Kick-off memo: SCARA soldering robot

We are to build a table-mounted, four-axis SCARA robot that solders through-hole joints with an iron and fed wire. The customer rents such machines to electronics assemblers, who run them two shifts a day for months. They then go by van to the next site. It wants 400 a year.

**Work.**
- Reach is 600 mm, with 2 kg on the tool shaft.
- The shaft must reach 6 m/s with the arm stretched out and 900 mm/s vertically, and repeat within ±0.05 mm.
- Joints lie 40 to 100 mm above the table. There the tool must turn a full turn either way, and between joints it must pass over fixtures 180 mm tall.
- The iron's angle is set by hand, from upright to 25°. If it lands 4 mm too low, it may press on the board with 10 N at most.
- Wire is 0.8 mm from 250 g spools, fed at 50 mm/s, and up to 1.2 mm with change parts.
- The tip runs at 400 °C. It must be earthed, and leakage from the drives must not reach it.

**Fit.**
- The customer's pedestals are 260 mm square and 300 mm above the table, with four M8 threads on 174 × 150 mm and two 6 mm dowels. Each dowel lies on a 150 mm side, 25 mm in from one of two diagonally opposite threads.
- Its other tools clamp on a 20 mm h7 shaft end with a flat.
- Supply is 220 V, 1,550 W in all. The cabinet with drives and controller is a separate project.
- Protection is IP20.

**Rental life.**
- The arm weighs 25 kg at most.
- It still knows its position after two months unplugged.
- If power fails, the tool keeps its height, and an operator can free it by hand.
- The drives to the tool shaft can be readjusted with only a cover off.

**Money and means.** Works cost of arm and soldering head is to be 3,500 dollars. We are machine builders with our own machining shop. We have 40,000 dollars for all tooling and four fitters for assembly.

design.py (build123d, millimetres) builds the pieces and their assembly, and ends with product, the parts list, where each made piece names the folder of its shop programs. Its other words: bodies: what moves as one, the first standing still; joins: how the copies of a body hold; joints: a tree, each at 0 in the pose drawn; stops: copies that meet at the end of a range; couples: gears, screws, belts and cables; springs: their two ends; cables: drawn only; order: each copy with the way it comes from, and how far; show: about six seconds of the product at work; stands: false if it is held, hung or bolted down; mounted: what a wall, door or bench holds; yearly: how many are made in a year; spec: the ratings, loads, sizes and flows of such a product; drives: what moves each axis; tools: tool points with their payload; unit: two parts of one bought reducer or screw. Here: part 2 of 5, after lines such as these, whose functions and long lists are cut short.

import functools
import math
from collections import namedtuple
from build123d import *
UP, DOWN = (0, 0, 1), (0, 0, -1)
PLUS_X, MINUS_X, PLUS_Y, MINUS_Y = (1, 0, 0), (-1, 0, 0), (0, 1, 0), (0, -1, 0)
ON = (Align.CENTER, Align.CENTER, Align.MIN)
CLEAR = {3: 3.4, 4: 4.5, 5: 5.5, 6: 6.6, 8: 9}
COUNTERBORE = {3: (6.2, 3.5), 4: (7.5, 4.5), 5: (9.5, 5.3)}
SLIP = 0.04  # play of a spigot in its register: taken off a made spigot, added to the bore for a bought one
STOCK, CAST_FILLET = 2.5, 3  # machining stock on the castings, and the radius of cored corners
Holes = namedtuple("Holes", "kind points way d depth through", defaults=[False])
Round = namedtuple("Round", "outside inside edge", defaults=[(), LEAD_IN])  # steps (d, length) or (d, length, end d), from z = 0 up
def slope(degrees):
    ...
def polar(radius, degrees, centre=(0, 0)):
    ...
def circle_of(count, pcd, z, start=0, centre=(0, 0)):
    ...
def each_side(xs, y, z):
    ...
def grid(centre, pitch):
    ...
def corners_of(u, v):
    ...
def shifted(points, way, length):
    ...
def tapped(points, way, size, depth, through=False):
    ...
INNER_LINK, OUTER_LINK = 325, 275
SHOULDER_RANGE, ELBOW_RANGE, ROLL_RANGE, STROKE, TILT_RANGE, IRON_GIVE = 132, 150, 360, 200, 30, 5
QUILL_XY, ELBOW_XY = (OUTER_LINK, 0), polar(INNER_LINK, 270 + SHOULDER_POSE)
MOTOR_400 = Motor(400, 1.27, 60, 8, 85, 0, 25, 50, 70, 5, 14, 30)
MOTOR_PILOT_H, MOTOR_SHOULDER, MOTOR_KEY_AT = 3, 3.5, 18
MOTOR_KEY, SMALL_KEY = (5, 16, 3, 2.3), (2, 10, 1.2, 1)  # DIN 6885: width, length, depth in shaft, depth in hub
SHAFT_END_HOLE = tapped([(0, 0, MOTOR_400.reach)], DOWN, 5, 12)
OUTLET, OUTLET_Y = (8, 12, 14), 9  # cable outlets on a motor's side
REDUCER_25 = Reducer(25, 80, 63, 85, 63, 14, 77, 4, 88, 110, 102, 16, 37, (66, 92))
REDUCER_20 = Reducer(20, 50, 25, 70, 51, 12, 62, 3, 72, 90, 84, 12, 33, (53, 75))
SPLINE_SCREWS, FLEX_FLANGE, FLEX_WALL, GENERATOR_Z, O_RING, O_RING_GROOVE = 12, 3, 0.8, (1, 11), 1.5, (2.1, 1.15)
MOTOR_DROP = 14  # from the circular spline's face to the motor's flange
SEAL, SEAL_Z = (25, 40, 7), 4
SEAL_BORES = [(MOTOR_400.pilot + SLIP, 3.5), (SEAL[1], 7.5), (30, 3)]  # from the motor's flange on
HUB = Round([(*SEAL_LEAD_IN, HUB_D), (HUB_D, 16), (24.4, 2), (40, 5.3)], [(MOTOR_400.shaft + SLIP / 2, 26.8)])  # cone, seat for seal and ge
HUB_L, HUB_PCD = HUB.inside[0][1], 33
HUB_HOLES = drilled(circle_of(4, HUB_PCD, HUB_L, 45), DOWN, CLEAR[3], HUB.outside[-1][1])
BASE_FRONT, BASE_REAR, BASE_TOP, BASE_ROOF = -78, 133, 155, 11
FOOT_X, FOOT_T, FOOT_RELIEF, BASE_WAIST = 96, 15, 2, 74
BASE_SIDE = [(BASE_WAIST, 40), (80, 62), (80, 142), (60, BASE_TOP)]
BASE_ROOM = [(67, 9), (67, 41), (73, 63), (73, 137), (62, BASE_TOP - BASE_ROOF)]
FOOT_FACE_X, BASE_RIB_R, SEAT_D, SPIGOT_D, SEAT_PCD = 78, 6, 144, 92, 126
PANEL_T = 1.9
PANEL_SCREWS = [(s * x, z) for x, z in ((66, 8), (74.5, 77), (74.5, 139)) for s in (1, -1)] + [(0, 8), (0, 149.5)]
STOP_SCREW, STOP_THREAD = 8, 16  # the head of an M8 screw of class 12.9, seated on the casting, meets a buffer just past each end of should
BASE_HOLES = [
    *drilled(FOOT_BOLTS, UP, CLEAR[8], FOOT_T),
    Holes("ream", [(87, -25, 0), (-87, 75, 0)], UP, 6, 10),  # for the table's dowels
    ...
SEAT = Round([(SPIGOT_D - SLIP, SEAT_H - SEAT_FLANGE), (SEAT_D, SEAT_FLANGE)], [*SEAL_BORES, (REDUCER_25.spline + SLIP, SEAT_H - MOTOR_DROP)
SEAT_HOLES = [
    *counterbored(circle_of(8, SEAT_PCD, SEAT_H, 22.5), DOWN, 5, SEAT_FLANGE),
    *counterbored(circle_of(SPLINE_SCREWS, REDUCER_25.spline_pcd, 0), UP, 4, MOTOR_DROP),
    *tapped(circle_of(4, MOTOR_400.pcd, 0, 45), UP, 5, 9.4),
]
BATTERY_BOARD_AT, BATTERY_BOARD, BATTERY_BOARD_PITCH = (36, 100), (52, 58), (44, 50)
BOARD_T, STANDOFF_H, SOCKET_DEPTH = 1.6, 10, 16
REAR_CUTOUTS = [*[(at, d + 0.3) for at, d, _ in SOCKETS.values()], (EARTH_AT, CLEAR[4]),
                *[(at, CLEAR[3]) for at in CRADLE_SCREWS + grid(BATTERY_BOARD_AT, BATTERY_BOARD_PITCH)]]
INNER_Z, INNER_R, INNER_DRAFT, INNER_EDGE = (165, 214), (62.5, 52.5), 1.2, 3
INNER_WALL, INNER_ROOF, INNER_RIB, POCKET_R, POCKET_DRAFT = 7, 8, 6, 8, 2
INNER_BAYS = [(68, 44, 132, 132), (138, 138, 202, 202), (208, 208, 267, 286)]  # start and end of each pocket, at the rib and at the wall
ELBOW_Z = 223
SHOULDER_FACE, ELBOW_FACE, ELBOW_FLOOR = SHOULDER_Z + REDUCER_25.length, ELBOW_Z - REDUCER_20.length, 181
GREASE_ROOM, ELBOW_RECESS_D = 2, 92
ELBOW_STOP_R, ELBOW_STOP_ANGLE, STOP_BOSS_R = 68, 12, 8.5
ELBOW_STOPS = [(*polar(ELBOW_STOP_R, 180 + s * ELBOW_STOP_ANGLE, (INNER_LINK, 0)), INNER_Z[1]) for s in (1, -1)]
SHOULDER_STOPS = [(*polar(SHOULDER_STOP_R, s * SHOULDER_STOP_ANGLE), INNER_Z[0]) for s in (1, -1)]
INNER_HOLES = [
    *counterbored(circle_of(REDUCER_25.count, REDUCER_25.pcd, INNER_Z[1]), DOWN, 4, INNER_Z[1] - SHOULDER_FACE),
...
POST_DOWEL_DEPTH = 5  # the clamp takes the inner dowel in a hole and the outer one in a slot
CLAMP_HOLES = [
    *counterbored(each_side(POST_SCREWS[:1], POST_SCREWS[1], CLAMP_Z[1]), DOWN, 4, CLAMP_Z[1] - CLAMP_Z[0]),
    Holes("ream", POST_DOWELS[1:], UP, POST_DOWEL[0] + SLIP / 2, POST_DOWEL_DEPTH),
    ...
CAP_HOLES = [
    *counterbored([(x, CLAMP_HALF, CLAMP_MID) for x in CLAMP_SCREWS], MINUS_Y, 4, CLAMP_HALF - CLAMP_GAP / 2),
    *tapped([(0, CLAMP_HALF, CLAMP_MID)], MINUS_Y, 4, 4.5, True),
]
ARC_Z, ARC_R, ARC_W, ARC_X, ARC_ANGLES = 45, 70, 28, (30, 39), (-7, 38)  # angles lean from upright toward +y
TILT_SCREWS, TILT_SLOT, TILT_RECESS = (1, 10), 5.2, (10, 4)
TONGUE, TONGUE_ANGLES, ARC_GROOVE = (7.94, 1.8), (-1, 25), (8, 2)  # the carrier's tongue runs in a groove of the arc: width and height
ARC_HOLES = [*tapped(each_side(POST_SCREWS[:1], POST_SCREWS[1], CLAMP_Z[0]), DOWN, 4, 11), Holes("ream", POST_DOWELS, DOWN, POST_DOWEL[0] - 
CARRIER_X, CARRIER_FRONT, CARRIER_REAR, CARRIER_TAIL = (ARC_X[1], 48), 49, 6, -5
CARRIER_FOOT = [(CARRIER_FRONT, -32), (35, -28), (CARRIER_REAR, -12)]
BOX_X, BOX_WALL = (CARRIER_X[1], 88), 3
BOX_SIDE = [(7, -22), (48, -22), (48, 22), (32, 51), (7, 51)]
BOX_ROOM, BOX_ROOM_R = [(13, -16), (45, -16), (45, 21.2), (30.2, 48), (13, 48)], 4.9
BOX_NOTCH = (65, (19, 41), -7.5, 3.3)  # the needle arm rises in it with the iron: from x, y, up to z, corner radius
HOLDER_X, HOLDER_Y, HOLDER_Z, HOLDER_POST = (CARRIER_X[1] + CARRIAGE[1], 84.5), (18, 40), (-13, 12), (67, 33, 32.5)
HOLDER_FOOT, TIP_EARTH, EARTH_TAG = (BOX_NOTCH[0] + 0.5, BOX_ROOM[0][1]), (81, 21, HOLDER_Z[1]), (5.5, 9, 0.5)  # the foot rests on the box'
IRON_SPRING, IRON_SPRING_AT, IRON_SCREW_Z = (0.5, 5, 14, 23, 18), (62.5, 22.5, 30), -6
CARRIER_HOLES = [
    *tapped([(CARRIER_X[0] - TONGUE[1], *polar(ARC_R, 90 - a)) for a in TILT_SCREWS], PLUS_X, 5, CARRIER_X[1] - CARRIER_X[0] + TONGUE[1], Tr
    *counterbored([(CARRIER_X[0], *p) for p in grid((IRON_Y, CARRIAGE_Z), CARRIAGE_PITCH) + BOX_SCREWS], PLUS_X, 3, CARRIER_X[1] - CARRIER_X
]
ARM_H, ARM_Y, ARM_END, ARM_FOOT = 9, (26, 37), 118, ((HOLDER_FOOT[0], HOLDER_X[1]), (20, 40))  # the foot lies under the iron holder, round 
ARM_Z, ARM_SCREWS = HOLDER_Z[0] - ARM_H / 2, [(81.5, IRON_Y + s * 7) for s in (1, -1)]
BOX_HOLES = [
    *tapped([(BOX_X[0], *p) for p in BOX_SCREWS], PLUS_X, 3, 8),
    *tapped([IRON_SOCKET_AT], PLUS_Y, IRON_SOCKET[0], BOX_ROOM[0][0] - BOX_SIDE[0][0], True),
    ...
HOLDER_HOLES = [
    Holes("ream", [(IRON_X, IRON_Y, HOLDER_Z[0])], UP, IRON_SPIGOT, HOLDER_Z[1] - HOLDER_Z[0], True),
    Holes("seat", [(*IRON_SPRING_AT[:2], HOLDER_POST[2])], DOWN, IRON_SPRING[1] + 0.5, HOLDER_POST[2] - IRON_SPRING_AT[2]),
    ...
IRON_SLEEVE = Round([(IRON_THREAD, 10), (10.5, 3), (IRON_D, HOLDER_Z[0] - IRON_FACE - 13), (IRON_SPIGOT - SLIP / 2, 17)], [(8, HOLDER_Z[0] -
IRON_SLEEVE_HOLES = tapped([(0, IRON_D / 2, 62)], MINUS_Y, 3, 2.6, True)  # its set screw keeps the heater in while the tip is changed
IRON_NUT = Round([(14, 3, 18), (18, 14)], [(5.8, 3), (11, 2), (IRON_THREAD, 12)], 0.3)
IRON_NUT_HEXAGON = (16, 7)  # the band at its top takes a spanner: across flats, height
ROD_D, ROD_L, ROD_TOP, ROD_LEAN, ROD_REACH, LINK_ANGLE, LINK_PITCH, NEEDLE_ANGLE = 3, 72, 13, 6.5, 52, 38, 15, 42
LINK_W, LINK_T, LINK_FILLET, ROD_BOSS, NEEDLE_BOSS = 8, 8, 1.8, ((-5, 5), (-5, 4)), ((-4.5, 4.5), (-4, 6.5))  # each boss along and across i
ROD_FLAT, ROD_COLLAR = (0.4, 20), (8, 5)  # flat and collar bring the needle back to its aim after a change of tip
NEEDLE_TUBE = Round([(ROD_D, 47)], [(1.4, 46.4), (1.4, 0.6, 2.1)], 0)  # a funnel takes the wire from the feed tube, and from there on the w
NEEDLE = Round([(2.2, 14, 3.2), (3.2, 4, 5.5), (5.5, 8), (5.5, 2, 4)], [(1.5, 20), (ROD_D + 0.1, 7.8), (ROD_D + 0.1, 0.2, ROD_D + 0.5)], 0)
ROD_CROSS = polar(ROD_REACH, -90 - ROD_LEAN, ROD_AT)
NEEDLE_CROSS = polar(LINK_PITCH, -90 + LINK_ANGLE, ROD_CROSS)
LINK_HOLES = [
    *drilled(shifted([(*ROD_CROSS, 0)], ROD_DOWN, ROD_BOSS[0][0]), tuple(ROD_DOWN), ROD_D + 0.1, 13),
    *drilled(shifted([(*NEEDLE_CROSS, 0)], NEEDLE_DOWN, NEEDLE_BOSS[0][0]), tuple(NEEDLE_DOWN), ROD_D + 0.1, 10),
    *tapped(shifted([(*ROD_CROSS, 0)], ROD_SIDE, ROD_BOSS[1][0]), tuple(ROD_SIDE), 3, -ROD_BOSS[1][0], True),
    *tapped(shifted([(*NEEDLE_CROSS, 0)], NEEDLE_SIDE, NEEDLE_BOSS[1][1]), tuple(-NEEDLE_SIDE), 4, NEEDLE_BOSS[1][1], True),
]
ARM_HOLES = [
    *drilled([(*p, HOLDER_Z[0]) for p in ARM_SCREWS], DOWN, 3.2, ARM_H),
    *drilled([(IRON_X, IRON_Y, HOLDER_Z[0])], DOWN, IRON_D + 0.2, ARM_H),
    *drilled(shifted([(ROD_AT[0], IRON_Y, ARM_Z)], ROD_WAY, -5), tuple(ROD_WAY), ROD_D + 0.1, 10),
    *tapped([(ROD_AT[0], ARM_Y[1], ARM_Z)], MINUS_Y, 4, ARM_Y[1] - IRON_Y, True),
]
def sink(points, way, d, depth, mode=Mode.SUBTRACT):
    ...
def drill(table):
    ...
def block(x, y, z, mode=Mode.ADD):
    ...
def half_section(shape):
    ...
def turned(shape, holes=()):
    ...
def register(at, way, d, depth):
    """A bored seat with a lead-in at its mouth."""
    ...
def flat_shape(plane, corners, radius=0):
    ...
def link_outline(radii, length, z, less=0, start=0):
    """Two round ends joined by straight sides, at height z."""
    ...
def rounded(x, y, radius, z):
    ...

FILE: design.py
def drafted(x, y, radius, z_top, z_root, degrees):
    """The two sections of a cast pad or lug, which grows from its top to its root."""
    grow = abs(z_root - z_top) * slope(degrees)
    return [rounded((min(x) - g, max(x) + g), (min(y) - g, max(y) + g), radius + g, z) for g, z in ((0, z_top), (grow, z_root))]


def mirrored(half):
    return [*half, *[(-x, z) for x, z in half[::-1] if x]]


def across(y):
    """The plane of x and z at y; its normal is -y."""
    return Plane.XZ.offset(-y)


def groove_corners(profile, teeth, over=0, turn=0):
    """The corners of each tooth space of a pulley, with its flanks drawn on past the rim."""
    mouth, floor, depth = profile.groove
    rim = pulley_d(profile, teeth) / 2
    top = math.sqrt(rim**2 - (mouth / 2) ** 2)
    flare = over * (mouth - floor) / (2 * (top - rim + depth))
    half = [(rim - depth, floor / 2), (top + over, mouth / 2 + flare)]
    corners = [Vector(x, -y) for x, y in half[::-1]] + [Vector(p) for p in half]
    return [[tuple(p.rotate(Axis.Z, (k + turn) * 360 / teeth))[:2] for p in corners] for k in range(teeth)]


def grooves(profile, teeth, z, turn=0):
    return [Face(Wire.make_polygon([(*p, z) for p in corners])) for corners in groove_corners(profile, teeth, 0.3, turn)]


def keyway(key, d, z):
    block((0, d / 2 + key[3]), (-key[0] / 2, key[0] / 2), z, Mode.SUBTRACT)


def key_seat(key, d, z):
    with BuildSketch(Plane((d / 2 - key[2], 0, z), x_dir=UP, z_dir=PLUS_X)) as seat:
        SlotOverall(key[1], key[0])
    return seat.sketch


# ---- Base
def base_room():
    with BuildSketch(across(0)) as room:
        Polygon(*mirrored(BASE_ROOM), align=None)
        with Locations(*PANEL_SCREWS[:-1]):
            Circle(BASE_RIB_R, mode=Mode.SUBTRACT)  # ribs for the panel screws
        fillet(room.vertices(), 3)
    return room.sketch


def base_body(stock):
    """The outside of the base, with stock on the faces that are milled."""
    top = BASE_TOP + stock
    shoulder = (BASE_SIDE[-1][0] - stock * (BASE_SIDE[-2][0] - BASE_SIDE[-1][0]) / (BASE_TOP - BASE_SIDE[-2][1]), top)
    foot = [(0, -stock * 2), (FOOT_X, -stock), (FOOT_X, FOOT_T + 1.6), (BASE_WAIST + 3, FOOT_T + 2.1), (BASE_WAIST, FOOT_T + 5)]
    with BuildPart() as body:
        extrude(flat_shape(across(BASE_REAR + 3 * stock), mirrored([*foot, *BASE_SIDE[:-1], shoulder, (0, top + stock / 2)])), BASE_REAR - BASE_FRONT + 6 * stock)
        sink([(0, 0, BASE_SIDE[-2][1] - 2)], UP, SEAT_D, top - BASE_SIDE[-2][1] + 2, Mode.ADD)  # pad under the reducer seat
    return body.part


def make_base():
    with BuildPart() as base:
        add(base_body(STOCK))
        block((-FOOT_X - 1, FOOT_X + 1), (BASE_FRONT, BASE_REAR), (0, BASE_TOP), Mode.INTERSECT)
        extrude(base_room(), BASE_REAR + 1, both=True, mode=Mode.SUBTRACT)
        block((-BASE_WAIST, BASE_WAIST), (BASE_FRONT, BASE_REAR), (0, FOOT_RELIEF), Mode.SUBTRACT)
        for side in (1, -1):
            block((side * FOOT_FACE_X, side * FOOT_X), (BASE_FRONT, BASE_REAR), (FOOT_T, FOOT_T + 6), Mode.SUBTRACT)  # faced for the bolts
        register((0, 0, BASE_TOP), DOWN, SPIGOT_D, BASE_ROOF + 1)
        drill(BASE_HOLES)
    return base.part


def panel_outline(cutouts):
    with BuildSketch() as outline:
        Polygon(*mirrored([(BASE_WAIST, FOOT_RELIEF), *BASE_SIDE]), align=None)
        fillet(outline.vertices(), 2)
        for at, d in cutouts:
            with Locations(at):
                Circle(d / 2, mode=Mode.SUBTRACT)
    return outline.sketch


def make_front_panel():
    with BuildPart() as panel:
        extrude(panel_outline([(at, CLEAR[4]) for at in PANEL_SCREWS]), PANEL_T)
    return panel.part


def make_rear_panel():
    with BuildPart() as panel:
        extrude(panel_outline([(at, CLEAR[4]) for at in PANEL_SCREWS[:-1]] + REAR_CUTOUTS), PANEL_T)
    return panel.part


def make_reducer_seat():
    return turned(SEAT, SEAT_HOLES)


def make_generator_hub():
    with BuildPart() as hub:
        revolve(half_section(HUB), Axis.Z)
        keyway(MOTOR_KEY, MOTOR_400.shaft, (0, HUB_L))
        drill(HUB_HOLES)
    return hub.part


def make_buffer_core():
    return turned(BUFFER_CORE)


def bare_board(size, pitch):
    with BuildPart() as board:
        with BuildSketch():
            RectangleRounded(*size, 2)
            with Locations(*grid((0, 0), pitch)):
                Circle(1.6, mode=Mode.SUBTRACT)
        extrude(amount=BOARD_T)
    return board.part


def make_battery_board():
    return bare_board(BATTERY_BOARD, BATTERY_BOARD_PITCH)


def make_brake_board():
    return bare_board(BRAKE_BOARD, BRAKE_BOARD_PITCH)


# ---- Inner arm
def inner_pocket(bay, side, z):
    less = (z - INNER_Z[0]) * slope(POCKET_DRAFT)
    wall = [side * (INNER_R[0] - INNER_WALL - (INNER_R[0] - INNER_R[1]) * x / INNER_LINK) for x in bay]
    with BuildSketch(Plane.XY.offset(z)) as pocket:
        add(flat_shape(Plane.XY, [(bay[0], side * INNER_RIB / 2), (bay[2], side * INNER_RIB / 2), (bay[3], wall[3]), (bay[1], wall[1])]))
        offset(amount=-POCKET_R, kind=Kind.INTERSECTION)
        offset(amount=POCKET_R - less, kind=Kind.ARC)
    return pocket.sketch


def cored(sections, radius):
    """A cored hollow from its mouth to its floor, whose corners are rounded."""
    with BuildPart() as hollow:
        loft(sections, ruled=True)
        fillet(hollow.faces().filter_by(Plane.XY).sort_by_distance(sections[-1].bounding_box().center())[0].edges(), radius)
    return hollow.part


def inner_arm_casting():
    low, high = INNER_Z[0] - STOCK, INNER_Z[1]
    with BuildPart() as arm:
        loft([link_outline(INNER_R, INNER_LINK, z, (z - INNER_Z[0]) * slope(INNER_DRAFT)) for z in (low, high)], ruled=True)
        fillet(arm.edges().group_by(Axis.Z)[-1], INNER_EDGE)
        for bay in INNER_BAYS:
            for side in (1, -1):
                add(cored([inner_pocket(bay, side, z) for z in (low - 1, high - INNER_ROOF)], CAST_FILLET), mode=Mode.SUBTRACT)
        with Locations(*shifted(SHOULDER_STOPS, DOWN, STOCK)):
            Cone(STOP_BOSS_R, STOP_BOSS_R + 1.5, high - low - 2, align=ON)  # bosses for the stop screws
        x, y = ELBOW_STOPS[1][0], ELBOW_STOPS[1][1] + STOP_BOSS_R
        loft(drafted((x - STOP_BOSS_R, x + 2 * STOP_BOSS_R), (-y, y), STOP_BOSS_R - 0.5, high - STOP_THREAD, high - 2, 5), ruled=True)
        for x, d, mouth, floor in ((0, REDUCER_25.outer, low, SHOULDER_FACE - STOCK), (INNER_LINK, ELBOW_RECESS_D, low, ELBOW_FLOOR - STOCK), (INNER_LINK, REDUCER_20.outer, high, ELBOW_FACE + STOCK)):
            rims = [Wire.make_circle(d / 2 - STOCK - abs(z - mouth) * slope(POCKET_DRAFT), Plane((x, 0, z))) for z in (mouth, floor)]
            add(cored([Face(rim) for rim in rims], CAST_FILLET), mode=Mode.SUBTRACT)
    return arm.part


def make_inner_arm():
    low, high = INNER_Z
    with BuildPart() as arm:
        add(inner_arm_casting())
        split(bisect_by=Plane.XY.offset(low))
        register((0, 0, low), UP, REDUCER_25.outer + SLIP, SHOULDER_FACE - low)
        sink([(0, 0, SHOULDER_FACE)], UP, REDUCER_25.race - 2, GREASE_ROOM)
        register((INNER_LINK, 0, high), DOWN, REDUCER_20.outer + SLIP, high - ELBOW_FACE)
        sink([(INNER_LINK, 0, ELBOW_FACE)], DOWN, REDUCER_20.race - 2, GREASE_ROOM)
        sink([(INNER_LINK, 0, low)], UP, ELBOW_RECESS_D, ELBOW_FLOOR - low)
        drill(INNER_HOLES)
    return arm.part


# ---- Outer arm
def tray_slope(lift):
    """All that lies under the sloping underside, raised by lift."""
    rear = -80
    line = [(rear, TRAY_LOW + TRAY_RISE * (1 - rear / OUTER_LINK) + lift), (OUTER_LINK, TRAY_LOW + lift), (OUTER_LINK + 60, TRAY_LOW + lift)]
    with BuildPart() as wedge:
        extrude(flat_shape(across(0), [*line, (line[-1][0], 200), (rear, 200)]), 70, both=True)
    return wedge.part


def tray_room(top):
    with BuildPart() as room:
        loft([link_outline(TRAY_ROOM_R, OUTER_LINK, z, (TRAY_TOP - z) * slope(TRAY_DRAFT)) for z in (TRAY_LOW, top + 1)], ruled=True)
        add(tray_slope(TRAY_FLOOR), mode=Mode.SUBTRACT)
        fillet([e for e in room.edges() if e.bounding_box().max.Z < LOW_LUG_Z and e.bounding_box().size.X > 1], CAST_FILLET)
        lugs = [((LIFT_PLATE.slots[0],) * 2, LUG_Y, top + 1), ((LIFT_PLATE.slots[1], COUNTER_PLATE.slots[0]), LUG_Y, top + 1),
                ((COUNTER_PLATE.slots[1], NUT_PLATE_SCREWS[1] + 4), NUT_PLATE_Y + 0.5, top + 1), (ROLL_PLATE.slots, LOW_LUG_Y, LOW_LUG_Z + STOCK)]
        for (x0, x1), y, z in lugs:
            for side in (1, -1):
                loft(drafted((x0 - LUG_R, x1 + LUG_R), (side * (y - LUG_R), side * 60), LUG_R - 0.5, z, TRAY_LOW, TRAY_DRAFT), ruled=True, mode=Mode.SUBTRACT)
        for x, d, z in ((0, MOTOR_PAD_D - 4, ELBOW_Z + MOTOR_DROP), (OUTER_LINK, NOSE_BORE - 1, SPLINE_SEAT)):
            with Locations((x, 0, TRAY_LOW)):
                Cone(d / 2 + 2, d / 2, z + STOCK - TRAY_LOW, align=ON, mode=Mode.SUBTRACT)  # pads for the elbow motor and the spline nut
    return room.part


def outer_arm_casting():
    top = TRAY_TOP + STOCK
    with BuildPart() as arm:
        loft([link_outline(TRAY_LOW_R, OUTER_LINK, TRAY_LOW), link_outline(TRAY_NECK_R, OUTER_LINK, TRAY_LIP)], ruled=True)
        loft([link_outline(TRAY_LIP_R, OUTER_LINK, z, (TRAY_LIP - z) * slope(1.1) - STOCK) for z in (TRAY_LIP, top)], ruled=True)
        fillet(arm.faces().filter_by(Plane.XY).sort_by(Axis.Z)[1].inner_wires()[0].edges(), LIP_BLEND)
        add(tray_slope(0), mode=Mode.SUBTRACT)
        with Locations((0, 0, ELBOW_BOSS[0])):
            Cone(ELBOW_BOSS[1], TRAY_LOW_R[0] + 0.5, 16, align=ON)
        loft(drafted(BELLY[:2], (-BELLY[2], BELLY[2]), 8, BELLY_Z - STOCK, TRAY_LOW + 6, 8), ruled=True)
        loft(drafted(*SPOOL_PAD, 4, SPOOL_PAD_Z - STOCK, TRAY_LOW + 7, 8), ruled=True)
        loft(drafted((30, ELBOW_STOP_R + BUFFER[0] / 2), (-BUFFER[0] / 2, BUFFER[0] / 2), BUFFER[0] / 2 - 0.5, BUFFER_PAD_Z - STOCK, BUFFER_PAD_Z + 6, 8), ruled=True)
        add(tray_room(top), mode=Mode.SUBTRACT)
        with Locations((*QUILL_XY, TRAY_LOW - 1)):
            Cone(NUT_RING / 2 - STOCK, NUT_RING / 2 - STOCK - 1, SPLINE_SEAT - TRAY_LOW + 5, align=ON, mode=Mode.SUBTRACT)
        with Locations((0, 0, ELBOW_BOSS[0] - 1)):
            Cone(SEAL_BORES[2][0] / 2 - STOCK, SEAL_BORES[2][0] / 2 - STOCK - 1, MOTOR_DROP + 10, align=ON, mode=Mode.SUBTRACT)
    return arm.part


def make_outer_arm():
    motor_z = ELBOW_Z + MOTOR_DROP
    with BuildPart() as arm:
        add(outer_arm_casting())
        extrude(link_outline(TRAY_LIP_R, OUTER_LINK, BELLY_Z), TRAY_TOP - BELLY_Z, UP, mode=Mode.INTERSECT)  # rim, lip and the feeder's pad are milled
        sink([(ELBOW_STOP_R, 0, BUFFER_PAD_Z)], DOWN, BUFFER[0] + 6, 10)
        block(*SPOOL_PAD_FACE, (BELLY_Z, SPOOL_PAD_Z), Mode.SUBTRACT)
        sink([(0, 0, motor_z)], UP, MOTOR_PAD_D, 5)
        for d, depth in SEAL_BORES:
            register((0, 0, motor_z), DOWN, d, depth)
            motor_z -= depth
        register((0, 0, ELBOW_BOSS[0]), UP, REDUCER_20.spline + SLIP, ELBOW_Z - ELBOW_BOSS[0])
        sink([(*QUILL_XY, SPLINE_SEAT)], UP, NOSE_BORE, TRAY_TOP - SPLINE_SEAT)
        register((*QUILL_XY, SPLINE_SEAT), DOWN, NUT_RING + SLIP / 2, SPLINE_SEAT - TRAY_LOW + 1)
        extrude(roll_plate_seat(), 6, mode=Mode.SUBTRACT)
        extrude(flat_shape(Plane.XY.offset(BELT_WAY_Z), [*BELT_WAY, *[(x, -y) for x, y in BELT_WAY[::-1]]]), TRAY_TOP - BELT_WAY_Z, mode=Mode.SUBTRACT)
        with BuildSketch(Plane.XY.offset(TRAY_LOW)):
            with Locations(CABLE_SLOT[:2]):
                SlotOverall(*CABLE_SLOT[2:])
        extrude(amount=14, mode=Mode.SUBTRACT)
        drill(TRAY_HOLES)
    return arm.part


def roll_plate_seat():
    return rounded((ROLL_PLATE.x[0] - 4, ROLL_PLATE.x[1] + 6), (-ROLL_PLATE.half - 2, ROLL_PLATE.half + 2), 7, LOW_LUG_Z)


def nut_plate_outline():
    with BuildSketch(Plane.XY.offset(TRAY_TOP)) as outline:
        with Locations(QUILL_XY):
            Circle(NUT_PLATE_R)
            Rectangle(OUTER_LINK - NUT_PLATE_REAR, 2 * NUT_PLATE_R, align=(Align.MAX, Align.CENTER))
        fillet(outline.vertices().group_by(Axis.X)[0], 3)
        with Locations(*[p[:2] for p in COVER_SCREWS[2:]]):
            Circle(BOSS_NOTCH_R, mode=Mode.SUBTRACT)  # room for the cover's bosses
    return outline.sketch


def dowel_slot():
    """The second dowel only stops the plate from turning about the first."""
    with BuildSketch(Plane.XY.offset(TRAY_TOP)) as slot:
        with Locations((NUT_PLATE_DOWEL, -NUT_PLATE_Y)):
            SlotCenterToCenter(DOWEL_SLOT, DOWEL[0] + SLIP / 2, rotation=90)
    return slot.sketch


def make_nut_plate():
    with BuildPart() as plate:
        extrude(nut_plate_outline(), NUT_PLATE_T)
        register((*QUILL_XY, SCREW_SEAT), DOWN, NUT_RING + SLIP / 2, NUT_PLATE_T)
        extrude(dowel_slot(), NUT_PLATE_T, mode=Mode.SUBTRACT)
        drill(NUT_PLATE_HOLES)
    return plate.part


def plate_outline(plate):
    with BuildSketch() as outline:
        with Locations((sum(plate.x) / 2, 0)):
            Rectangle(plate.x[1] - plate.x[0], 2 * plate.half)
        if plate.waist:
            with Locations(*[(CABLE_SLOT[0], side * plate.half) for side in (1, -1)]):
                Rectangle(CABLE_SLOT[2], 2 * (plate.half - plate.waist), mode=Mode.SUBTRACT)  # way for the tool's cables
            with Locations(*[(COUNTER_PLATE.x[0], side * plate.half) for side in (1, -1)]):
                Rectangle(2 * KEY_ROOM, 2 * (plate.half - plate.waist), mode=Mode.SUBTRACT)
        fillet(outline.vertices(), 2)
        with Locations((plate.axis, 0)):
            Circle(plate.bore / 2, mode=Mode.SUBTRACT)
        with Locations(*each_side(plate.slots, plate.slot_y, 0)):
            SlotCenterToCenter(2 * PLATE_SLIDE, CLEAR[4], mode=Mode.SUBTRACT)
    return outline.sketch


def plate_holes(plate):
    jack = plate.slots[0] - PLATE_SLIDE - plate.x[0]
    return [*tapped(circle_of(4, plate.pcd, PLATE_T, 45, (plate.axis, 0)), DOWN, plate.screw, PLATE_T, True), *tapped(each_side(plate.x[:1], plate.slot_y, PLATE_T / 2), PLUS_X, 3, jack, True)]


def sliding_plate(plate):
    with BuildPart() as part:
        extrude(plate_outline(plate), PLATE_T)
        drill(plate_holes(plate))
    return part.part


def make_lift_motor_plate():
    return sliding_plate(LIFT_PLATE)


def make_roll_motor_plate():
    return sliding_plate(ROLL_PLATE)


def make_countershaft_plate():
    return sliding_plate(COUNTER_PLATE)


def make_roll_pulley():
    with BuildPart() as pulley:
        revolve(half_section(ROLL_PULLEY), Axis.Z)
        extrude(grooves(S3M, ROLL_BELT.driven, 0), ROLL_PULLEY_W, UP, mode=Mode.SUBTRACT)
        drill(ROLL_PULLEY_HOLES)
    return pulley.part


def make_pulley_flange():
    with BuildPart() as flange:
        with BuildSketch():
            Circle(PULLEY_FLANGE[0] / 2)
            Circle(PULLEY_FLANGE[1] / 2, mode=Mode.SUBTRACT)
            with Locations(*circle_of(3, FLANGE_PCD, 0, 30)):
                Circle(CLEAR[3] / 2, mode=Mode.SUBTRACT)
        extrude(amount=PULLEY_FLANGE[2])
    return flange.part


def make_lift_pulley():
    with BuildPart() as pulley:
        revolve(half_section(LIFT_PULLEY), Axis.Z)
        extrude(grooves(T5, LIFT_BELT.driven, 0), LIFT_PULLEY_W, UP, mode=Mode.SUBTRACT)
        drill(LIFT_PULLEY_HOLES)
    return pulley.part


def make_countershaft_pulley():
    with BuildPart() as pulley:
        revolve(half_section(COUNTER_PULLEY), Axis.Z)
        extrude(grooves(S3M, MOTOR_BELT.driven, 0), COUNTER_PULLEY_W, UP, mode=Mode.SUBTRACT)
        keyway(SMALL_KEY, COUNTER_D, (0, COUNTER_PULLEY_W))
    return pulley.part


def make_countershaft():
    with BuildPart() as shaft:
        revolve(half_section(COUNTERSHAFT), Axis.Z)
        for z in COUNTER_KEYS_AT:
            extrude(key_seat(SMALL_KEY, COUNTER_D, z), SMALL_KEY[0], mode=Mode.SUBTRACT)
        drill(COUNTERSHAFT_HOLES)
    return shaft.part


def make_bearing_cartridge():
    with BuildPart() as cartridge:
        revolve(half_section(CARTRIDGE), Axis.Z)
        sink([(0, 0, CARTRIDGE_LIP + CARTRIDGE_BORE)], UP, *CIRCLIP)  # DIN 472 groove for a 22 mm bore
        drill(CARTRIDGE_HOLES)
    return cartridge.part


def make_bearing_spacer():
    return turned(SPACER)


def collar_round(collar):
    return Round([(collar.d, collar.h)], [(QUILL_D, collar.h)])


def collar_holes(collar):
    rim = math.sqrt((collar.d / 2) ** 2 - (collar.offset - collar.screw / 2) ** 2)
    return [Holes("seat", [(collar.offset, COLLAR_SEAT, collar.h / 2)], MINUS_Y, CLEAR[collar.screw], COLLAR_SEAT), *tapped([(collar.offset, 0, collar.h / 2)], MINUS_Y, collar.screw, rim, True)]


def collar_notch(collar):
    """The seat for the clamp screw's head, open to the rim."""
    with BuildSketch(across(COLLAR_SEAT)) as notch:
        with Locations((collar.offset + 4, collar.h / 2)):
            SlotCenterToCenter(8, COUNTERBORE[collar.screw][0])
    return notch.sketch


def stop_collar(collar, holes=()):
    with BuildPart() as part:
        revolve(half_section(collar_round(collar)), Axis.Z)
        extrude(collar_notch(collar), collar.d, PLUS_Y, mode=Mode.SUBTRACT)
        drill([*collar_holes(collar), *holes])
        block((0, collar.d), (-COLLAR_SLIT / 2, COLLAR_SLIT / 2), (0, collar.h), Mode.SUBTRACT)
    return part.part


def make_top_collar():
    return stop_collar(TOP_COLLAR, COLLAR_LOCK_HOLES)


def make_lower_collar():
    return stop_collar(LOW_COLLAR)


def make_nut_sleeve():
    return turned(SLEEVE, SLEEVE_HOLES)


def make_harness_leg():
    inner, outer = LEG_Y - LEG_T, LEG_BEND + LEG_T
    corners = [(LEG_TOE, TRAY_TOP), (LEG_TOE, TRAY_TOP + LEG_T), (LEG_Y, TRAY_TOP + LEG_T), (LEG_Y, LEG_TOP), (LEG_REACH, LEG_TOP), (LEG_REACH, LEG_TOP - LEG_T), (inner, LEG_TOP - LEG_T), (inner, TRAY_TOP)]
    with BuildPart() as leg:
        with BuildSketch(Plane.YZ.offset(LEG_X[0])) as section:
            Polygon(*corners, align=None)
            for k, radius in ((2, LEG_BEND), (3, outer), (6, LEG_BEND), (7, outer)):
                fillet(section.vertices().sort_by_distance((*corners[k], 0))[0], radius)
        extrude(amount=LEG_X[1] - LEG_X[0])
        for (x, z), d in LEG_CUTOUTS:
            sink([(x, LEG_Y, z)], MINUS_Y, d, LEG_T)
        drill(LEG_HOLES)
    return leg.part


def make_harness_deck():
    with BuildPart() as deck:
        extrude(rounded(DECK[:2], (-DECK[2], DECK[2]), DECK[3], 0), LEG_T)
        for at, d in DECK_CUTOUTS:
            sink([(*at, 0)], UP, d, LEG_T)
    return deck.part


# ---- Cover
def creases(part, ridges):
    """The edges of the cover's body at which two faces meet at an angle, without the rims of skirt and turret: the ridges, or else the valleys."""
    sides = {}
    for face in part.faces():
        for edge in face.edges():
            sides.setdefault(edge, []).append(face.normal_at(edge @ 0.5))
    turns = {edge: normals[0].cross(normals[-1]).dot(edge % 0.5) for edge, normals in sides.items()}
    rims = [edge for edge in turns if edge.center().Z < COVER_Z[0] + 1 or edge.center().Z > TURRET_CAP[0] - 1 and edge.center().X > OUTER_LINK - TURRET[2]]
    return [edge for edge, turn in turns.items() if (turn if ridges else -turn) > slope(3) and edge not in rims]


def skirt_outline(z, inset):
    """The cover's widest outline at height z: a round nose, straight flanks and a faceted back."""
    r0, r1 = (r - inset - (z - COVER_Z[0]) * slope(COVER_DRAFT) for r in COVER_R)
    facets = [90 - math.degrees(math.asin((r0 - r1) / OUTER_LINK)), 120, 150, 180]
    back = [polar(r0 / math.cos(math.radians(b - a) / 2), (a + b) / 2) for a, b in zip(facets, facets[1:])]
    nose = polar(r1, facets[0], QUILL_XY)
    with BuildSketch(Plane.XY.offset(z)) as outline:
        with BuildLine():
            Polyline(nose, *back, *[(x, -y) for x, y in back[::-1]], (nose[0], -nose[1]))
            ThreePointArc((nose[0], -nose[1]), (OUTER_LINK + r1, 0), nose)
        make_face()
    return outline.sketch


def under_roof(sections, inset):
    """An upright body, cut off by the arched roof and bevelled along it."""
    top, radius = COVER_Z[1] - inset, ROOF_R - inset
    end = polar(radius, 43, (ROOF_X, top - radius))
    with BuildPart() as body:
        loft(sections, ruled=True)
        with BuildSketch(Plane.XZ):
            with BuildLine():
                Polyline(end, (end[0], 260), (-80, 260), (-80, top), (ROOF_X, top))
                RadiusArc((ROOF_X, top), end, radius)
            make_face()
        extrude(amount=80, both=True, mode=Mode.INTERSECT)
        eaves = [e for e in body.edges() if e.bounding_box().min.Z > FLANK_Z + 10 and (e.center() - Vector(ROOF_X, 0, top)).length > 1]
        chamfer(eaves, COVER_EDGE - 0.6 * inset)
    return body.part

def cheek_section(cheek, side, inset):
    y, line, blend = cheek
    line = [(x, z - CHEEK_WALL[1] * inset) for x, z in line]
    with BuildSketch(across(side * (y - CHEEK_WALL[0] * inset))) as section:
        Polygon(*line, (-90, line[-1][1]), (-90, 260), (line[0][0], 260), align=None)
        fillet(section.vertices().sort_by_distance((*line[1], 0))[0], blend)
    return section.sketch


@functools.cache
def cover_body(inset):
    """The cover as a solid; with an inset, the room inside it."""
    low, high, length = COVER_Z[0] - bool(inset), COVER_Z[1] + 10, OUTER_LINK - FLANK_X
    with BuildPart() as ledge:
        loft([link_outline(FLANK_R, length, z - 1.3 * inset, -out, FLANK_X) for out, z in LEDGE], ruled=True)
    with BuildPart() as cheeks:
        for side in (1, -1):
            loft([cheek_section(cheek, side, inset) for cheek in (CHEEK_OUT, CHEEK_IN)], ruled=True)
        block((-90, FLANK_X + 20), (-45, 45), (260, high))
        add(ledge.part.rotate(Axis((*QUILL_XY, FLANK_Z), PLUS_Y), LEDGE_RISE))
    with BuildPart() as body:
        add(under_roof([skirt_outline(z, inset) for z in (low, high)], inset))
        add(cheeks.part, mode=Mode.INTERSECT)
        add(under_roof([link_outline(FLANK_R, length, z, inset + (z - FLANK_Z) * slope(1), FLANK_X) for z in (low + 3, high)], inset))
        with Locations((*QUILL_XY, TURRET[0])):
            Cone(TURRET[2] - inset, TURRET[3] - inset, TURRET[1] - CHEEK_WALL[1] * inset - TURRET[0], align=ON)
        with Locations((*QUILL_XY, TURRET[1] - 4)):
            Cone(TURRET_CAP[1] - inset, TURRET_CAP[2] - inset, TURRET_CAP[0] - TURRET[1] + 4 + bool(inset), align=ON)
        fillet(creases(body.part, ridges=bool(inset)), COVER_FILLET)
    return body.part


def screw_pockets(grow, z0, z1):
    """The notches for the cover screws, or, grown by a wall, the bosses round them. Both widen upward, so the cavity draws off the one and the core off the other."""
    with BuildPart() as pockets:
        for x, y, _ in COVER_SCREWS:
            out = Vector(max(x - OUTER_LINK, 0), y).normalized()
            sections = []
            for z in (z0, z1):
                behind, beside, radius = (size + grow + (z - TRAY_TOP) * slope(POCKET_LEAN) for size in SCREW_POCKET)
                with BuildSketch(Plane((x, y, z), x_dir=out, z_dir=UP)) as section:
                    with Locations((6, 0)):
                        RectangleRounded(12 + 2 * behind, 2 * beside, radius)
                sections.append(section.sketch)
            loft(sections, ruled=True)
        if not grow:
            fillet(pockets.edges().group_by(Axis.Z)[0], POCKET_FILLET)
    return pockets.part


@functools.cache
def cover_room():
    with BuildPart() as room:
        add(cover_body(COVER_WALL))
        add(screw_pockets(POCKET_WALL, TRAY_TOP, FLANK_Z + 12), mode=Mode.SUBTRACT)
        fillet([edge for edge in creases(room.part, ridges=True) if edge.center().Z < FLANK_Z + 12], BOSS_FILLET)
    return room.part


def make_cover():
    with BuildPart() as cover:
        add(cover_body(0))
        add(cover_room(), mode=Mode.SUBTRACT)
        add(screw_pockets(0, TRAY_TOP + POCKET_WALL, FLANK_Z + 10), mode=Mode.SUBTRACT)
        sink(COVER_SCREWS, UP, COVER_HOLE, POCKET_WALL)
        loft(drafted(WINDOW[:2], (-WINDOW[2], WINDOW[2]), WINDOW[3], COVER_Z[1] - COVER_WALL, COVER_Z[1] + 1, 5), ruled=True, mode=Mode.SUBTRACT)
    return cover.part


# ---- Wire feeder
def make_feeder_mount():
    with BuildPart() as mount:
        extrude(flat_shape(Plane.XY.offset(MOUNT_Z), MOUNT_OUTLINE, 2), MOUNT_T)
        drill(MOUNT_HOLES)
    return mount.part


def make_feeder_plate():
    with BuildPart() as plate:
        extrude(rounded(FEEDER_X, FEEDER_Y, 1, 0), FEEDER_T)
        register((0, 0, 0), UP, STEPPER[2] + 0.1, FEEDER_T)  # NEMA 17 pilot
        drill(FEEDER_HOLES)
    return plate.part


def make_feed_wheel():
    return turned(FEED_WHEEL, FEED_WHEEL_HOLES)  # the rim is knurled, and drawn smooth


def make_pinch_wheel():
    return turned(PINCH_WHEEL)  # the rim is knurled, and drawn smooth


def lever_outline():
    with BuildSketch() as outline:
        Polygon((LEVER_X[0] - 3, LEVER_Y[0]), (LEVER_X[1], LEVER_Y[0]), (LEVER_X[1], LEVER_Y[1]), (LEVER_X[0], LEVER_Y[1]), (LEVER_X[0], 10), (LEVER_X[0] - 3, 4), align=None)
        fillet(outline.vertices(), 2.5)
        with Locations((LEVER_X[0], SPRING_Y)):
            SlotOverall(2 * LEVER_NOTCH[1], LEVER_NOTCH[0], mode=Mode.SUBTRACT)
    return outline.sketch


def make_pinch_lever():
    with BuildPart() as lever:
        extrude(lever_outline(), LEVER_T)
        drill(LEVER_HOLES)
    return lever.part


def make_inlet_guide():
    with BuildPart() as guide:
        extrude(rounded(INLET_X, INLET_Y, 1, FEEDER_T), GUIDE_TOP - FEEDER_T)
        drill(INLET_HOLES)
    return guide.part


def make_outlet_guide():
    with BuildPart() as guide:
        extrude(flat_shape(across(FEEDER_Y[0]), corners_of(OUTLET_X, (0, GUIDE_TOP)), 2), OUTLET_H)
        drill(OUTLET_HOLES)
    return guide.part


def make_outlet_nozzle():
    return turned(OUTLET_NOZZLE)


def make_spool_bracket():
    x, y, z = SPOOL_AT
    knee = SPOOL_PAD_Z + BRACKET_BEND
    with BuildPart() as bracket:
        extrude(flat_shape(Plane.XY.offset(SPOOL_PAD_Z), BRACKET_FOOT), BRACKET_T, DOWN)
        revolve(flat_shape(Plane.XY.offset(knee), corners_of((x - BRACKET_T, x), BRACKET_Y)), Axis((BRACKET_BEND_X, 0, knee), PLUS_Y), 90)
        block((x - BRACKET_T, x), BRACKET_Y, (knee, z))
        sink([SPOOL_AT], MINUS_X, BRACKET_W, BRACKET_T, Mode.ADD)
        sink([SPOOL_AT], MINUS_X, CLEAR[5], BRACKET_T)
        sink(BRACKET_SCREWS, DOWN, CLEAR[4], BRACKET_T)
    return bracket.part


def make_spool_spindle():
    d, foot = SPINDLE.outside[0]
    with BuildPart() as spindle:
        revolve(half_section(SPINDLE), Axis.Z)
        for side in (1, -1):
            block((-d, d), (side * SPINDLE_FLATS / 2, side * d), (0, foot), Mode.SUBTRACT)
        drill(SPINDLE_HOLES)
    return spindle.part


def coil_spring(spring):
    wire, outside, _, _, fitted = spring
    return turned(Round([(outside, fitted)], [(outside - 2 * wire, fitted)], 0))


def make_pinch_spring():
    return coil_spring(FEED_SPRING)


# ---- Soldering head
def make_insulating_bush():
    with BuildPart() as bush:
        revolve(half_section(BUSH), Axis.Z)
        block((-BUSH_SLOT / 2, BUSH_SLOT / 2), (0, BUSH_D), (0, BUSH.outside[0][1] + BUSH_LIP), Mode.SUBTRACT)
    return bush.part


def post_dowel_slot():
    """The outer dowel only stops the post from turning about the inner one."""
    with BuildSketch(Plane.XY.offset(CLAMP_Z[0])) as slot:
        with Locations(POST_DOWELS[0][:2]):
            SlotCenterToCenter(DOWEL_SLOT, POST_DOWEL[0] + SLIP / 2)
    return slot.sketch


def make_tool_clamp():
    step, face = CAP_END + CLAMP_GAP, -CLAMP_GAP / 2
    with BuildPart() as clamp:
        with BuildSketch(Plane.XY.offset(CLAMP_Z[0])) as outline:
            Polygon((CLAMP_X[0], -CLAMP_HALF), (CLAMP_X[1], -CLAMP_HALF), (CLAMP_X[1], CLAMP_HALF), (step, CLAMP_HALF), (step, face), (CLAMP_X[0], face), align=None)
            fillet(outline.vertices().sort_by_distance((step, face, 0))[0], 2.5)
            Circle(BUSH_D / 2, mode=Mode.SUBTRACT)
        extrude(amount=CLAMP_Z[1] - CLAMP_Z[0])
        extrude(post_dowel_slot(), POST_DOWEL_DEPTH, mode=Mode.SUBTRACT)
        drill(CLAMP_HOLES)
    return clamp.part


def make_clamp_cap():
    with BuildPart() as cap:
        with BuildSketch(Plane.XY.offset(CLAMP_Z[0])) as outline:
            Polygon(*corners_of((CLAMP_X[0], CAP_END), (CLAMP_GAP / 2, CLAMP_HALF)), align=None)
            chamfer(outline.vertices().sort_by_distance((CAP_END, 0, 0))[0], 1.5)
            Circle(BUSH_D / 2, mode=Mode.SUBTRACT)
        extrude(amount=CLAMP_Z[1] - CLAMP_Z[0])
        drill(CAP_HOLES)
    return cap.part


def arc_band(x, width, angles):
    """A band with round ends along the middle of the tilt arc."""
    with BuildSketch(Plane.YZ.offset(x)) as band:
        with BuildLine(mode=Mode.PRIVATE) as path:
            CenterArc((0, 0), ARC_R, 90 - angles[1], angles[1] - angles[0])
        SlotArc(path.wire(), width)
    return band.sketch


def arc_slot(x, width):
    """The slot in which the two tilt screws run."""
    return Pos(0, 0, ARC_Z) * arc_band(x, width, (TILT_SCREWS[0], TILT_SCREWS[1] + TILT_RANGE))


def arc_groove():
    """It runs out at both ends of the arc."""
    return Pos(0, 0, ARC_Z) * arc_band(ARC_X[1], ARC_GROOVE[0], (ARC_ANGLES[0] - 4, TONGUE_ANGLES[1] + TILT_RANGE))


def make_tilt_arc():
    centre, inner, outer = (0, ARC_Z), ARC_R - ARC_W / 2, ARC_R + ARC_W / 2
    rear, front = (90 - a for a in ARC_ANGLES)
    post = (-POST_HALF, POST_HALF)
    with BuildPart() as arc:
        with BuildSketch(Plane.YZ.offset(ARC_X[0])) as side:
            with BuildLine():
                CenterArc(centre, outer, front, math.degrees(math.acos(-POST_HALF / outer)) - front)
                CenterArc(centre, inner, front, rear - front)
                Line((-POST_HALF, ARC_Z + math.sqrt(outer**2 - POST_HALF**2)), polar(inner, rear, centre))
                RadiusArc(polar(outer, front, centre), polar(inner, front, centre), ARC_W / 2 + 0.5)
            make_face()
            Polygon(*corners_of(post, (ARC_Z + math.sqrt(outer**2 - POST_HALF**2), CLAMP_Z[0])), align=None)
            fillet(side.vertices().sort_by_distance((POST_HALF, ARC_Z + outer - 1, 0))[0], 3.5)
        extrude(amount=ARC_X[1] - ARC_X[0])
        block((ARC_X[1], POST_X[1]), post, (ARC_Z + outer + 2.5, CLAMP_Z[0]))
        extrude(arc_slot(ARC_X[0], TILT_SLOT), ARC_X[1] - ARC_X[0], PLUS_X, mode=Mode.SUBTRACT)
        extrude(arc_slot(ARC_X[0], TILT_RECESS[0]), TILT_RECESS[1], PLUS_X, mode=Mode.SUBTRACT)
        extrude(arc_groove(), ARC_GROOVE[1], MINUS_X, mode=Mode.SUBTRACT)
        drill(ARC_HOLES)
    return arc.part


def make_head_carrier():
    inner, outer = ARC_R - ARC_W / 2, ARC_R + ARC_W / 2
    nose, throat = (CARRIER_FRONT, math.sqrt(outer**2 - CARRIER_FRONT**2)), (CARRIER_REAR, math.sqrt(inner**2 - CARRIER_REAR**2))
    with BuildPart() as carrier:
        with BuildSketch(Plane.YZ.offset(CARRIER_X[0])) as side:
            with BuildLine():
                Polyline(nose, *CARRIER_FOOT, throat)
                RadiusArc(polar(inner, 90 - CARRIER_TAIL), throat, inner)
                Line(polar(inner, 90 - CARRIER_TAIL), polar(outer, 90 - CARRIER_TAIL))
                RadiusArc(polar(outer, 90 - CARRIER_TAIL), nose, outer)
            make_face()
            fillet(side.vertices().sort_by_distance((*throat, 0))[0], 5)
        extrude(amount=CARRIER_X[1] - CARRIER_X[0], dir=PLUS_X)
        extrude(arc_band(CARRIER_X[0], TONGUE[0], TONGUE_ANGLES), TONGUE[1], MINUS_X)
        drill(CARRIER_HOLES)
    return carrier.part


def box_notch():
    _, y, top, radius = BOX_NOTCH
    return flat_shape(Plane.YZ.offset(BOX_X[1]), corners_of(y, (BOX_SIDE[0][1] - 2 * radius, top)), radius)


def make_head_box():
    with BuildPart() as box:
        extrude(flat_shape(Plane.YZ.offset(BOX_X[0]), BOX_SIDE, 1), BOX_X[1] - BOX_X[0])
        extrude(flat_shape(Plane.YZ.offset(BOX_X[0]), BOX_ROOM, BOX_ROOM_R), BOX_X[1] - BOX_X[0] - BOX_WALL, mode=Mode.SUBTRACT)
        extrude(box_notch(), BOX_X[1] - BOX_NOTCH[0], MINUS_X, mode=Mode.SUBTRACT)
        drill(BOX_HOLES)
    return box.part


def make_iron_holder():
    with BuildPart() as holder:
        block(HOLDER_X, HOLDER_Y, HOLDER_Z)
        block((HOLDER_X[0], HOLDER_POST[0]), (HOLDER_Y[0], HOLDER_POST[1]), (HOLDER_Z[1], HOLDER_POST[2]))
        block((HOLDER_X[0], HOLDER_FOOT[0]), HOLDER_Y, (HOLDER_FOOT[1], HOLDER_Z[0]))
        drill(HOLDER_HOLES)
    return holder.part


def make_iron_spring():
    return coil_spring(IRON_SPRING)


def make_iron_sleeve():
    return turned(IRON_SLEEVE, IRON_SLEEVE_HOLES)


def make_iron_nut():
    (flats, height), top = IRON_NUT_HEXAGON, sum(step[1] for step in IRON_NUT.outside)
    with BuildPart() as nut:
        revolve(half_section(IRON_NUT), Axis.Z)
        with BuildSketch(Plane.XY.offset(top)):
            Circle(flats)
            RegularPolygon(flats / 2, 6, major_radius=False, mode=Mode.SUBTRACT)
        extrude(amount=-height, mode=Mode.SUBTRACT)
    return nut.part


def make_needle_arm():
    ((x0, x1), (f0, f1)), (y0, y1) = ARM_FOOT, ARM_Y
    with BuildPart() as arm:
        with BuildSketch(Plane.XY.offset(ARM_Z - ARM_H / 2)) as outline:
            Polygon((x0, f0), (x1, f0), (x1, y0), (ARM_END, y0), (ARM_END, y1), (x1, y1), (x1, f1), (x0, f1), align=None)
            fillet([outline.vertices().sort_by_distance((x1, y, 0))[0] for y in (y0, y1)], 2.5)
        extrude(amount=ARM_H)
        drill(ARM_HOLES)
    return arm.part


def make_needle_rod():
    with BuildPart() as rod:
        Cylinder(ROD_D / 2, ROD_L, align=ON)
        block((ROD_D / 2 - ROD_FLAT[0], ROD_D), (-ROD_D, ROD_D), (ROD_L - ROD_FLAT[1], ROD_L), Mode.SUBTRACT)
    return rod.part


def link_side():
    with BuildSketch() as side:
        with Locations(Location(ROD_CROSS, LINK_ANGLE - 90)):
            Rectangle(LINK_PITCH, LINK_W, align=(Align.MIN, Align.CENTER))
        for centre, angle, (along, over) in ((ROD_CROSS, ROD_LEAN, ROD_BOSS), (NEEDLE_CROSS, NEEDLE_ANGLE, NEEDLE_BOSS)):
            with Locations(Location(centre, -90 - angle)):
                Polygon(*corners_of(along, over), align=None)
        offset(amount=LINK_FILLET, kind=Kind.ARC)
        offset(amount=-LINK_FILLET, kind=Kind.ARC)
    return side.sketch


def make_needle_link():
    with BuildPart() as link:
        extrude(link_side(), LINK_T / 2, both=True)
        drill(LINK_HOLES)
    return link.part


def make_needle_tube():
    return turned(NEEDLE_TUBE)


def make_needle():
    return turned(NEEDLE)


# ---- Bought units
def ring(outside, inside, z):
    with BuildPart() as part:
        sink([(0, 0, z[0])], UP, outside, z[1] - z[0], Mode.ADD)
        sink([(0, 0, z[0])], UP, inside, z[1] - z[0])
    return part.part


def hexagon(flats, z, mode=Mode.ADD):
    return extrude(Face(Wire.make_polygon([(*polar(flats / math.sqrt(3), 60 * k), z[0]) for k in range(6)])), z[1] - z[0], UP, mode=mode)


def motor_levels(motor):
    """The heights at which stator, brake and encoder end; the flange's face is z = 0."""
    stator = -motor.flange - motor.stator
    return stator, stator - motor.brake, stator - motor.brake - motor.encoder


def motor_section(motor, z):
    """A motor's square frame, with its corners cut away for the key."""
    notch = motor.screw + 0.5
    with BuildSketch(Plane.XY.offset(z)) as section:
        Rectangle(motor.side, motor.side)
        with Locations(*circle_of(4, motor.pcd + math.sqrt(2) * 2 * notch, 0, 45)):
            RectangleRounded(4 * notch, 4 * notch, notch, mode=Mode.SUBTRACT)
    return section.sketch


def outlet(motor, side, z):
    """The socket for a motor's power cable (side 1), or for its brake or encoder cable (side -1)."""
    block((motor.side / 2, motor.side / 2 + OUTLET[0]), (side * OUTLET_Y - OUTLET[1] / 2, side * OUTLET_Y + OUTLET[1] / 2), (z, z + OUTLET[2]))


def make_motor_stator(motor):
    end = motor_levels(motor)[0]
    with BuildPart() as case:
        with BuildSketch():
            Rectangle(motor.side, motor.side)
            chamfer(vertices(), motor.side / 30)
        extrude(amount=-motor.flange)
        extrude(motor_section(motor, end), motor.stator)
        sink([(0, 0, 0)], UP, motor.pilot, MOTOR_PILOT_H, Mode.ADD)
        sink(circle_of(4, motor.pcd, 0, 45), DOWN, CLEAR[motor.screw], motor.flange)
        sink([(0, 0, -motor.flange - 8)], DOWN, motor.side / 2 + 1, motor.stator - 8)
        sink([(0, 0, MOTOR_PILOT_H)], DOWN, motor.shaft + 3.04, MOTOR_PILOT_H + motor.flange + 8)
        outlet(motor, 1, end)
    return case.part


def make_motor_rotor(motor):
    stator, brake, _ = motor_levels(motor)
    with BuildPart() as rotor:
        sink([(0, 0, MOTOR_SHOULDER)], DOWN, motor.shaft + 3, MOTOR_SHOULDER - brake + 8, Mode.ADD)
        sink([(0, 0, stator + 2)], UP, motor.side / 2, motor.stator - 12, Mode.ADD)  # magnets
        sink([(0, 0, 0)], UP, motor.shaft, motor.reach, Mode.ADD)
        if motor.shaft > 10:
            extrude(key_seat(MOTOR_KEY, motor.shaft, MOTOR_KEY_AT), MOTOR_KEY[0], mode=Mode.SUBTRACT)
            drill(SHAFT_END_HOLE)
        else:
            block((motor.shaft / 2 - 0.5, motor.shaft), (-motor.shaft, motor.shaft), (6, motor.reach), Mode.SUBTRACT)
    return rotor.part


def make_motor_brake(motor):
    _, end, _ = motor_levels(motor)
    with BuildPart() as brake:
        extrude(motor_section(motor, end), motor.brake)
        sink([(0, 0, end)], UP, motor.shaft + 3.04, motor.brake)
        outlet(motor, -1, end)
    return brake.part


def make_motor_encoder(motor):
    _, top, end = motor_levels(motor)
    with BuildPart() as cap:
        extrude(motor_section(motor, end), motor.encoder)
        sink([(0, 0, top)], DOWN, motor.shaft + 3.04, 9)
        outlet(motor, -1, end + 3)
    return cap.part


def reducer_holes(reducer):
    """The tapped holes of the inner ring, the outer ring and the wave generator."""
    return (tapped(circle_of(SPLINE_SCREWS, reducer.spline_pcd, reducer.spline_w), UP, reducer.screw, 10),
            tapped(circle_of(reducer.count, reducer.pcd, reducer.length - FLEX_FLANGE), DOWN, reducer.screw, 12),
            tapped(circle_of(4, HUB_PCD, GENERATOR_Z[1], 45), DOWN, 3, GENERATOR_Z[1] - GENERATOR_Z[0], True))


def ring_groove(bore, z):
    middle = bore + O_RING
    return ring(middle + O_RING_GROOVE[0], middle - O_RING_GROOVE[0], (z - O_RING_GROOVE[1], z + O_RING_GROOVE[1]))


def make_circular_spline(reducer):
    with BuildPart() as spline:
        add(ring(reducer.spline, reducer.teeth_d, (0, reducer.spline_w)))
        add(ring_groove(reducer.rings[0], 0), mode=Mode.SUBTRACT)
        sink(circle_of(SPLINE_SCREWS, reducer.spline_pcd, 0), UP, CLEAR[reducer.screw], reducer.spline_w)
    return spline.part


def make_inner_ring(reducer):
    with BuildPart() as race:
        add(ring(reducer.race, reducer.teeth_d + 1, (reducer.spline_w, reducer.length - FLEX_FLANGE - 0.5)))
        drill(reducer_holes(reducer)[0])
    return race.part


def make_outer_ring(reducer):
    with BuildPart() as race:
        add(ring(reducer.outer, reducer.race, (reducer.spline_w + 1, reducer.length - FLEX_FLANGE)))
        drill(reducer_holes(reducer)[1])
    return race.part


def make_flexspline(reducer):
    cup = reducer.teeth_d - 0.1
    hat = Round([(cup, reducer.length - FLEX_FLANGE - 0.5), (reducer.outer, FLEX_FLANGE)], [(cup - 2 * FLEX_WALL, reducer.length - FLEX_FLANGE + 0.5), (reducer.race - 2, 2)], 0)
    with BuildPart() as spline:
        with Locations((0, 0, 0.5)):
            add(turned(hat))
        add(ring_groove(reducer.rings[1], reducer.length), mode=Mode.SUBTRACT)
        sink(circle_of(reducer.count, reducer.pcd, reducer.length), DOWN, CLEAR[reducer.screw], FLEX_FLANGE)
    return spline.part


def make_wave_generator(reducer):
    with BuildPart() as generator:
        add(ring(reducer.teeth_d - 2 * FLEX_WALL - 0.15, SEAL[0], GENERATOR_Z))
        drill(reducer_holes(reducer)[2])
    return generator.part


def make_o_ring(bore):
    with BuildPart() as seal:
        Torus((bore + O_RING) / 2, O_RING / 2)
    return seal.part


def make_shaft_seal():
    r, h, w = SEAL[0] / 2, (SEAL[1] - SEAL[0]) / 2, SEAL[2]
    case = [(0.93, 0), (1, 0.1), (1, 0.9), (0.93, 1), (0.76, 1), (0.72, 0.95), (0.72, 0.28)]
    lip = [(0.3, 0.28), (0.25, 0.42), (0.3, 0.56), (0.36, 0.8), (0.3, 0.95), (0.23, 0.95), (0, 0.72), (0.2, 0.28), (0.22, 0)]
    with BuildPart() as seal:
        revolve(flat_shape(Plane.XZ, [(r + a * h, b * w) for a, b in case] + [(r + a * w, b * w) for a, b in lip]), Axis.Z)
    return seal.part


def make_key(key):
    with BuildPart() as part:
        with BuildSketch():
            SlotOverall(key[1], key[0])
        extrude(amount=key[0])
        chamfer(part.edges().group_by(Axis.Z)[0] + part.edges().group_by(Axis.Z)[-1], 0.05 * (key[0] + 1))
    return part.part


def make_quill():
    low, high = QUILL_Z
    middle = QUILL_D / 2 + 0.3
    with BuildPart() as turn:
        path = Edge.make_helix(LEAD, LEAD, middle)
        with BuildSketch(Plane((middle, 0, 0), z_dir=PLUS_Y)):
            Circle(BALL_TRACK)
        sweep(path=path, is_frenet=True)
    with BuildPart() as quill:
        with Locations((0, 0, low)):
            add(turned(Round([(QUILL_D, high - low)], [(QUILL_BORE, high - low)])))
        for k in range(TRACK_TURNS):
            with Locations(Location((0, 0, TRACK_Z + k * LEAD), (0, 0, 17))):
                add(turn.part, mode=Mode.SUBTRACT)
        sink(circle_of(3, 2 * middle + 1, SPLINE_NUT_Z[0] - 8, 90), UP, 2 * BALL_TRACK, high - low)  # the spline's tracks
        block((-QUILL_D / 2, QUILL_D / 2), (QUILL_D / 2 - QUILL_FLAT[0], QUILL_D), (low, low + QUILL_FLAT[1]), Mode.SUBTRACT)
        with Locations(Plane((0, QUILL_D / 2 - QUILL_FLAT[0], CLAMP_MID), z_dir=MINUS_Y)):
            Cone(QUILL_SEAT / 2, 0, QUILL_SEAT / 2, align=ON, mode=Mode.SUBTRACT)
    return quill.part
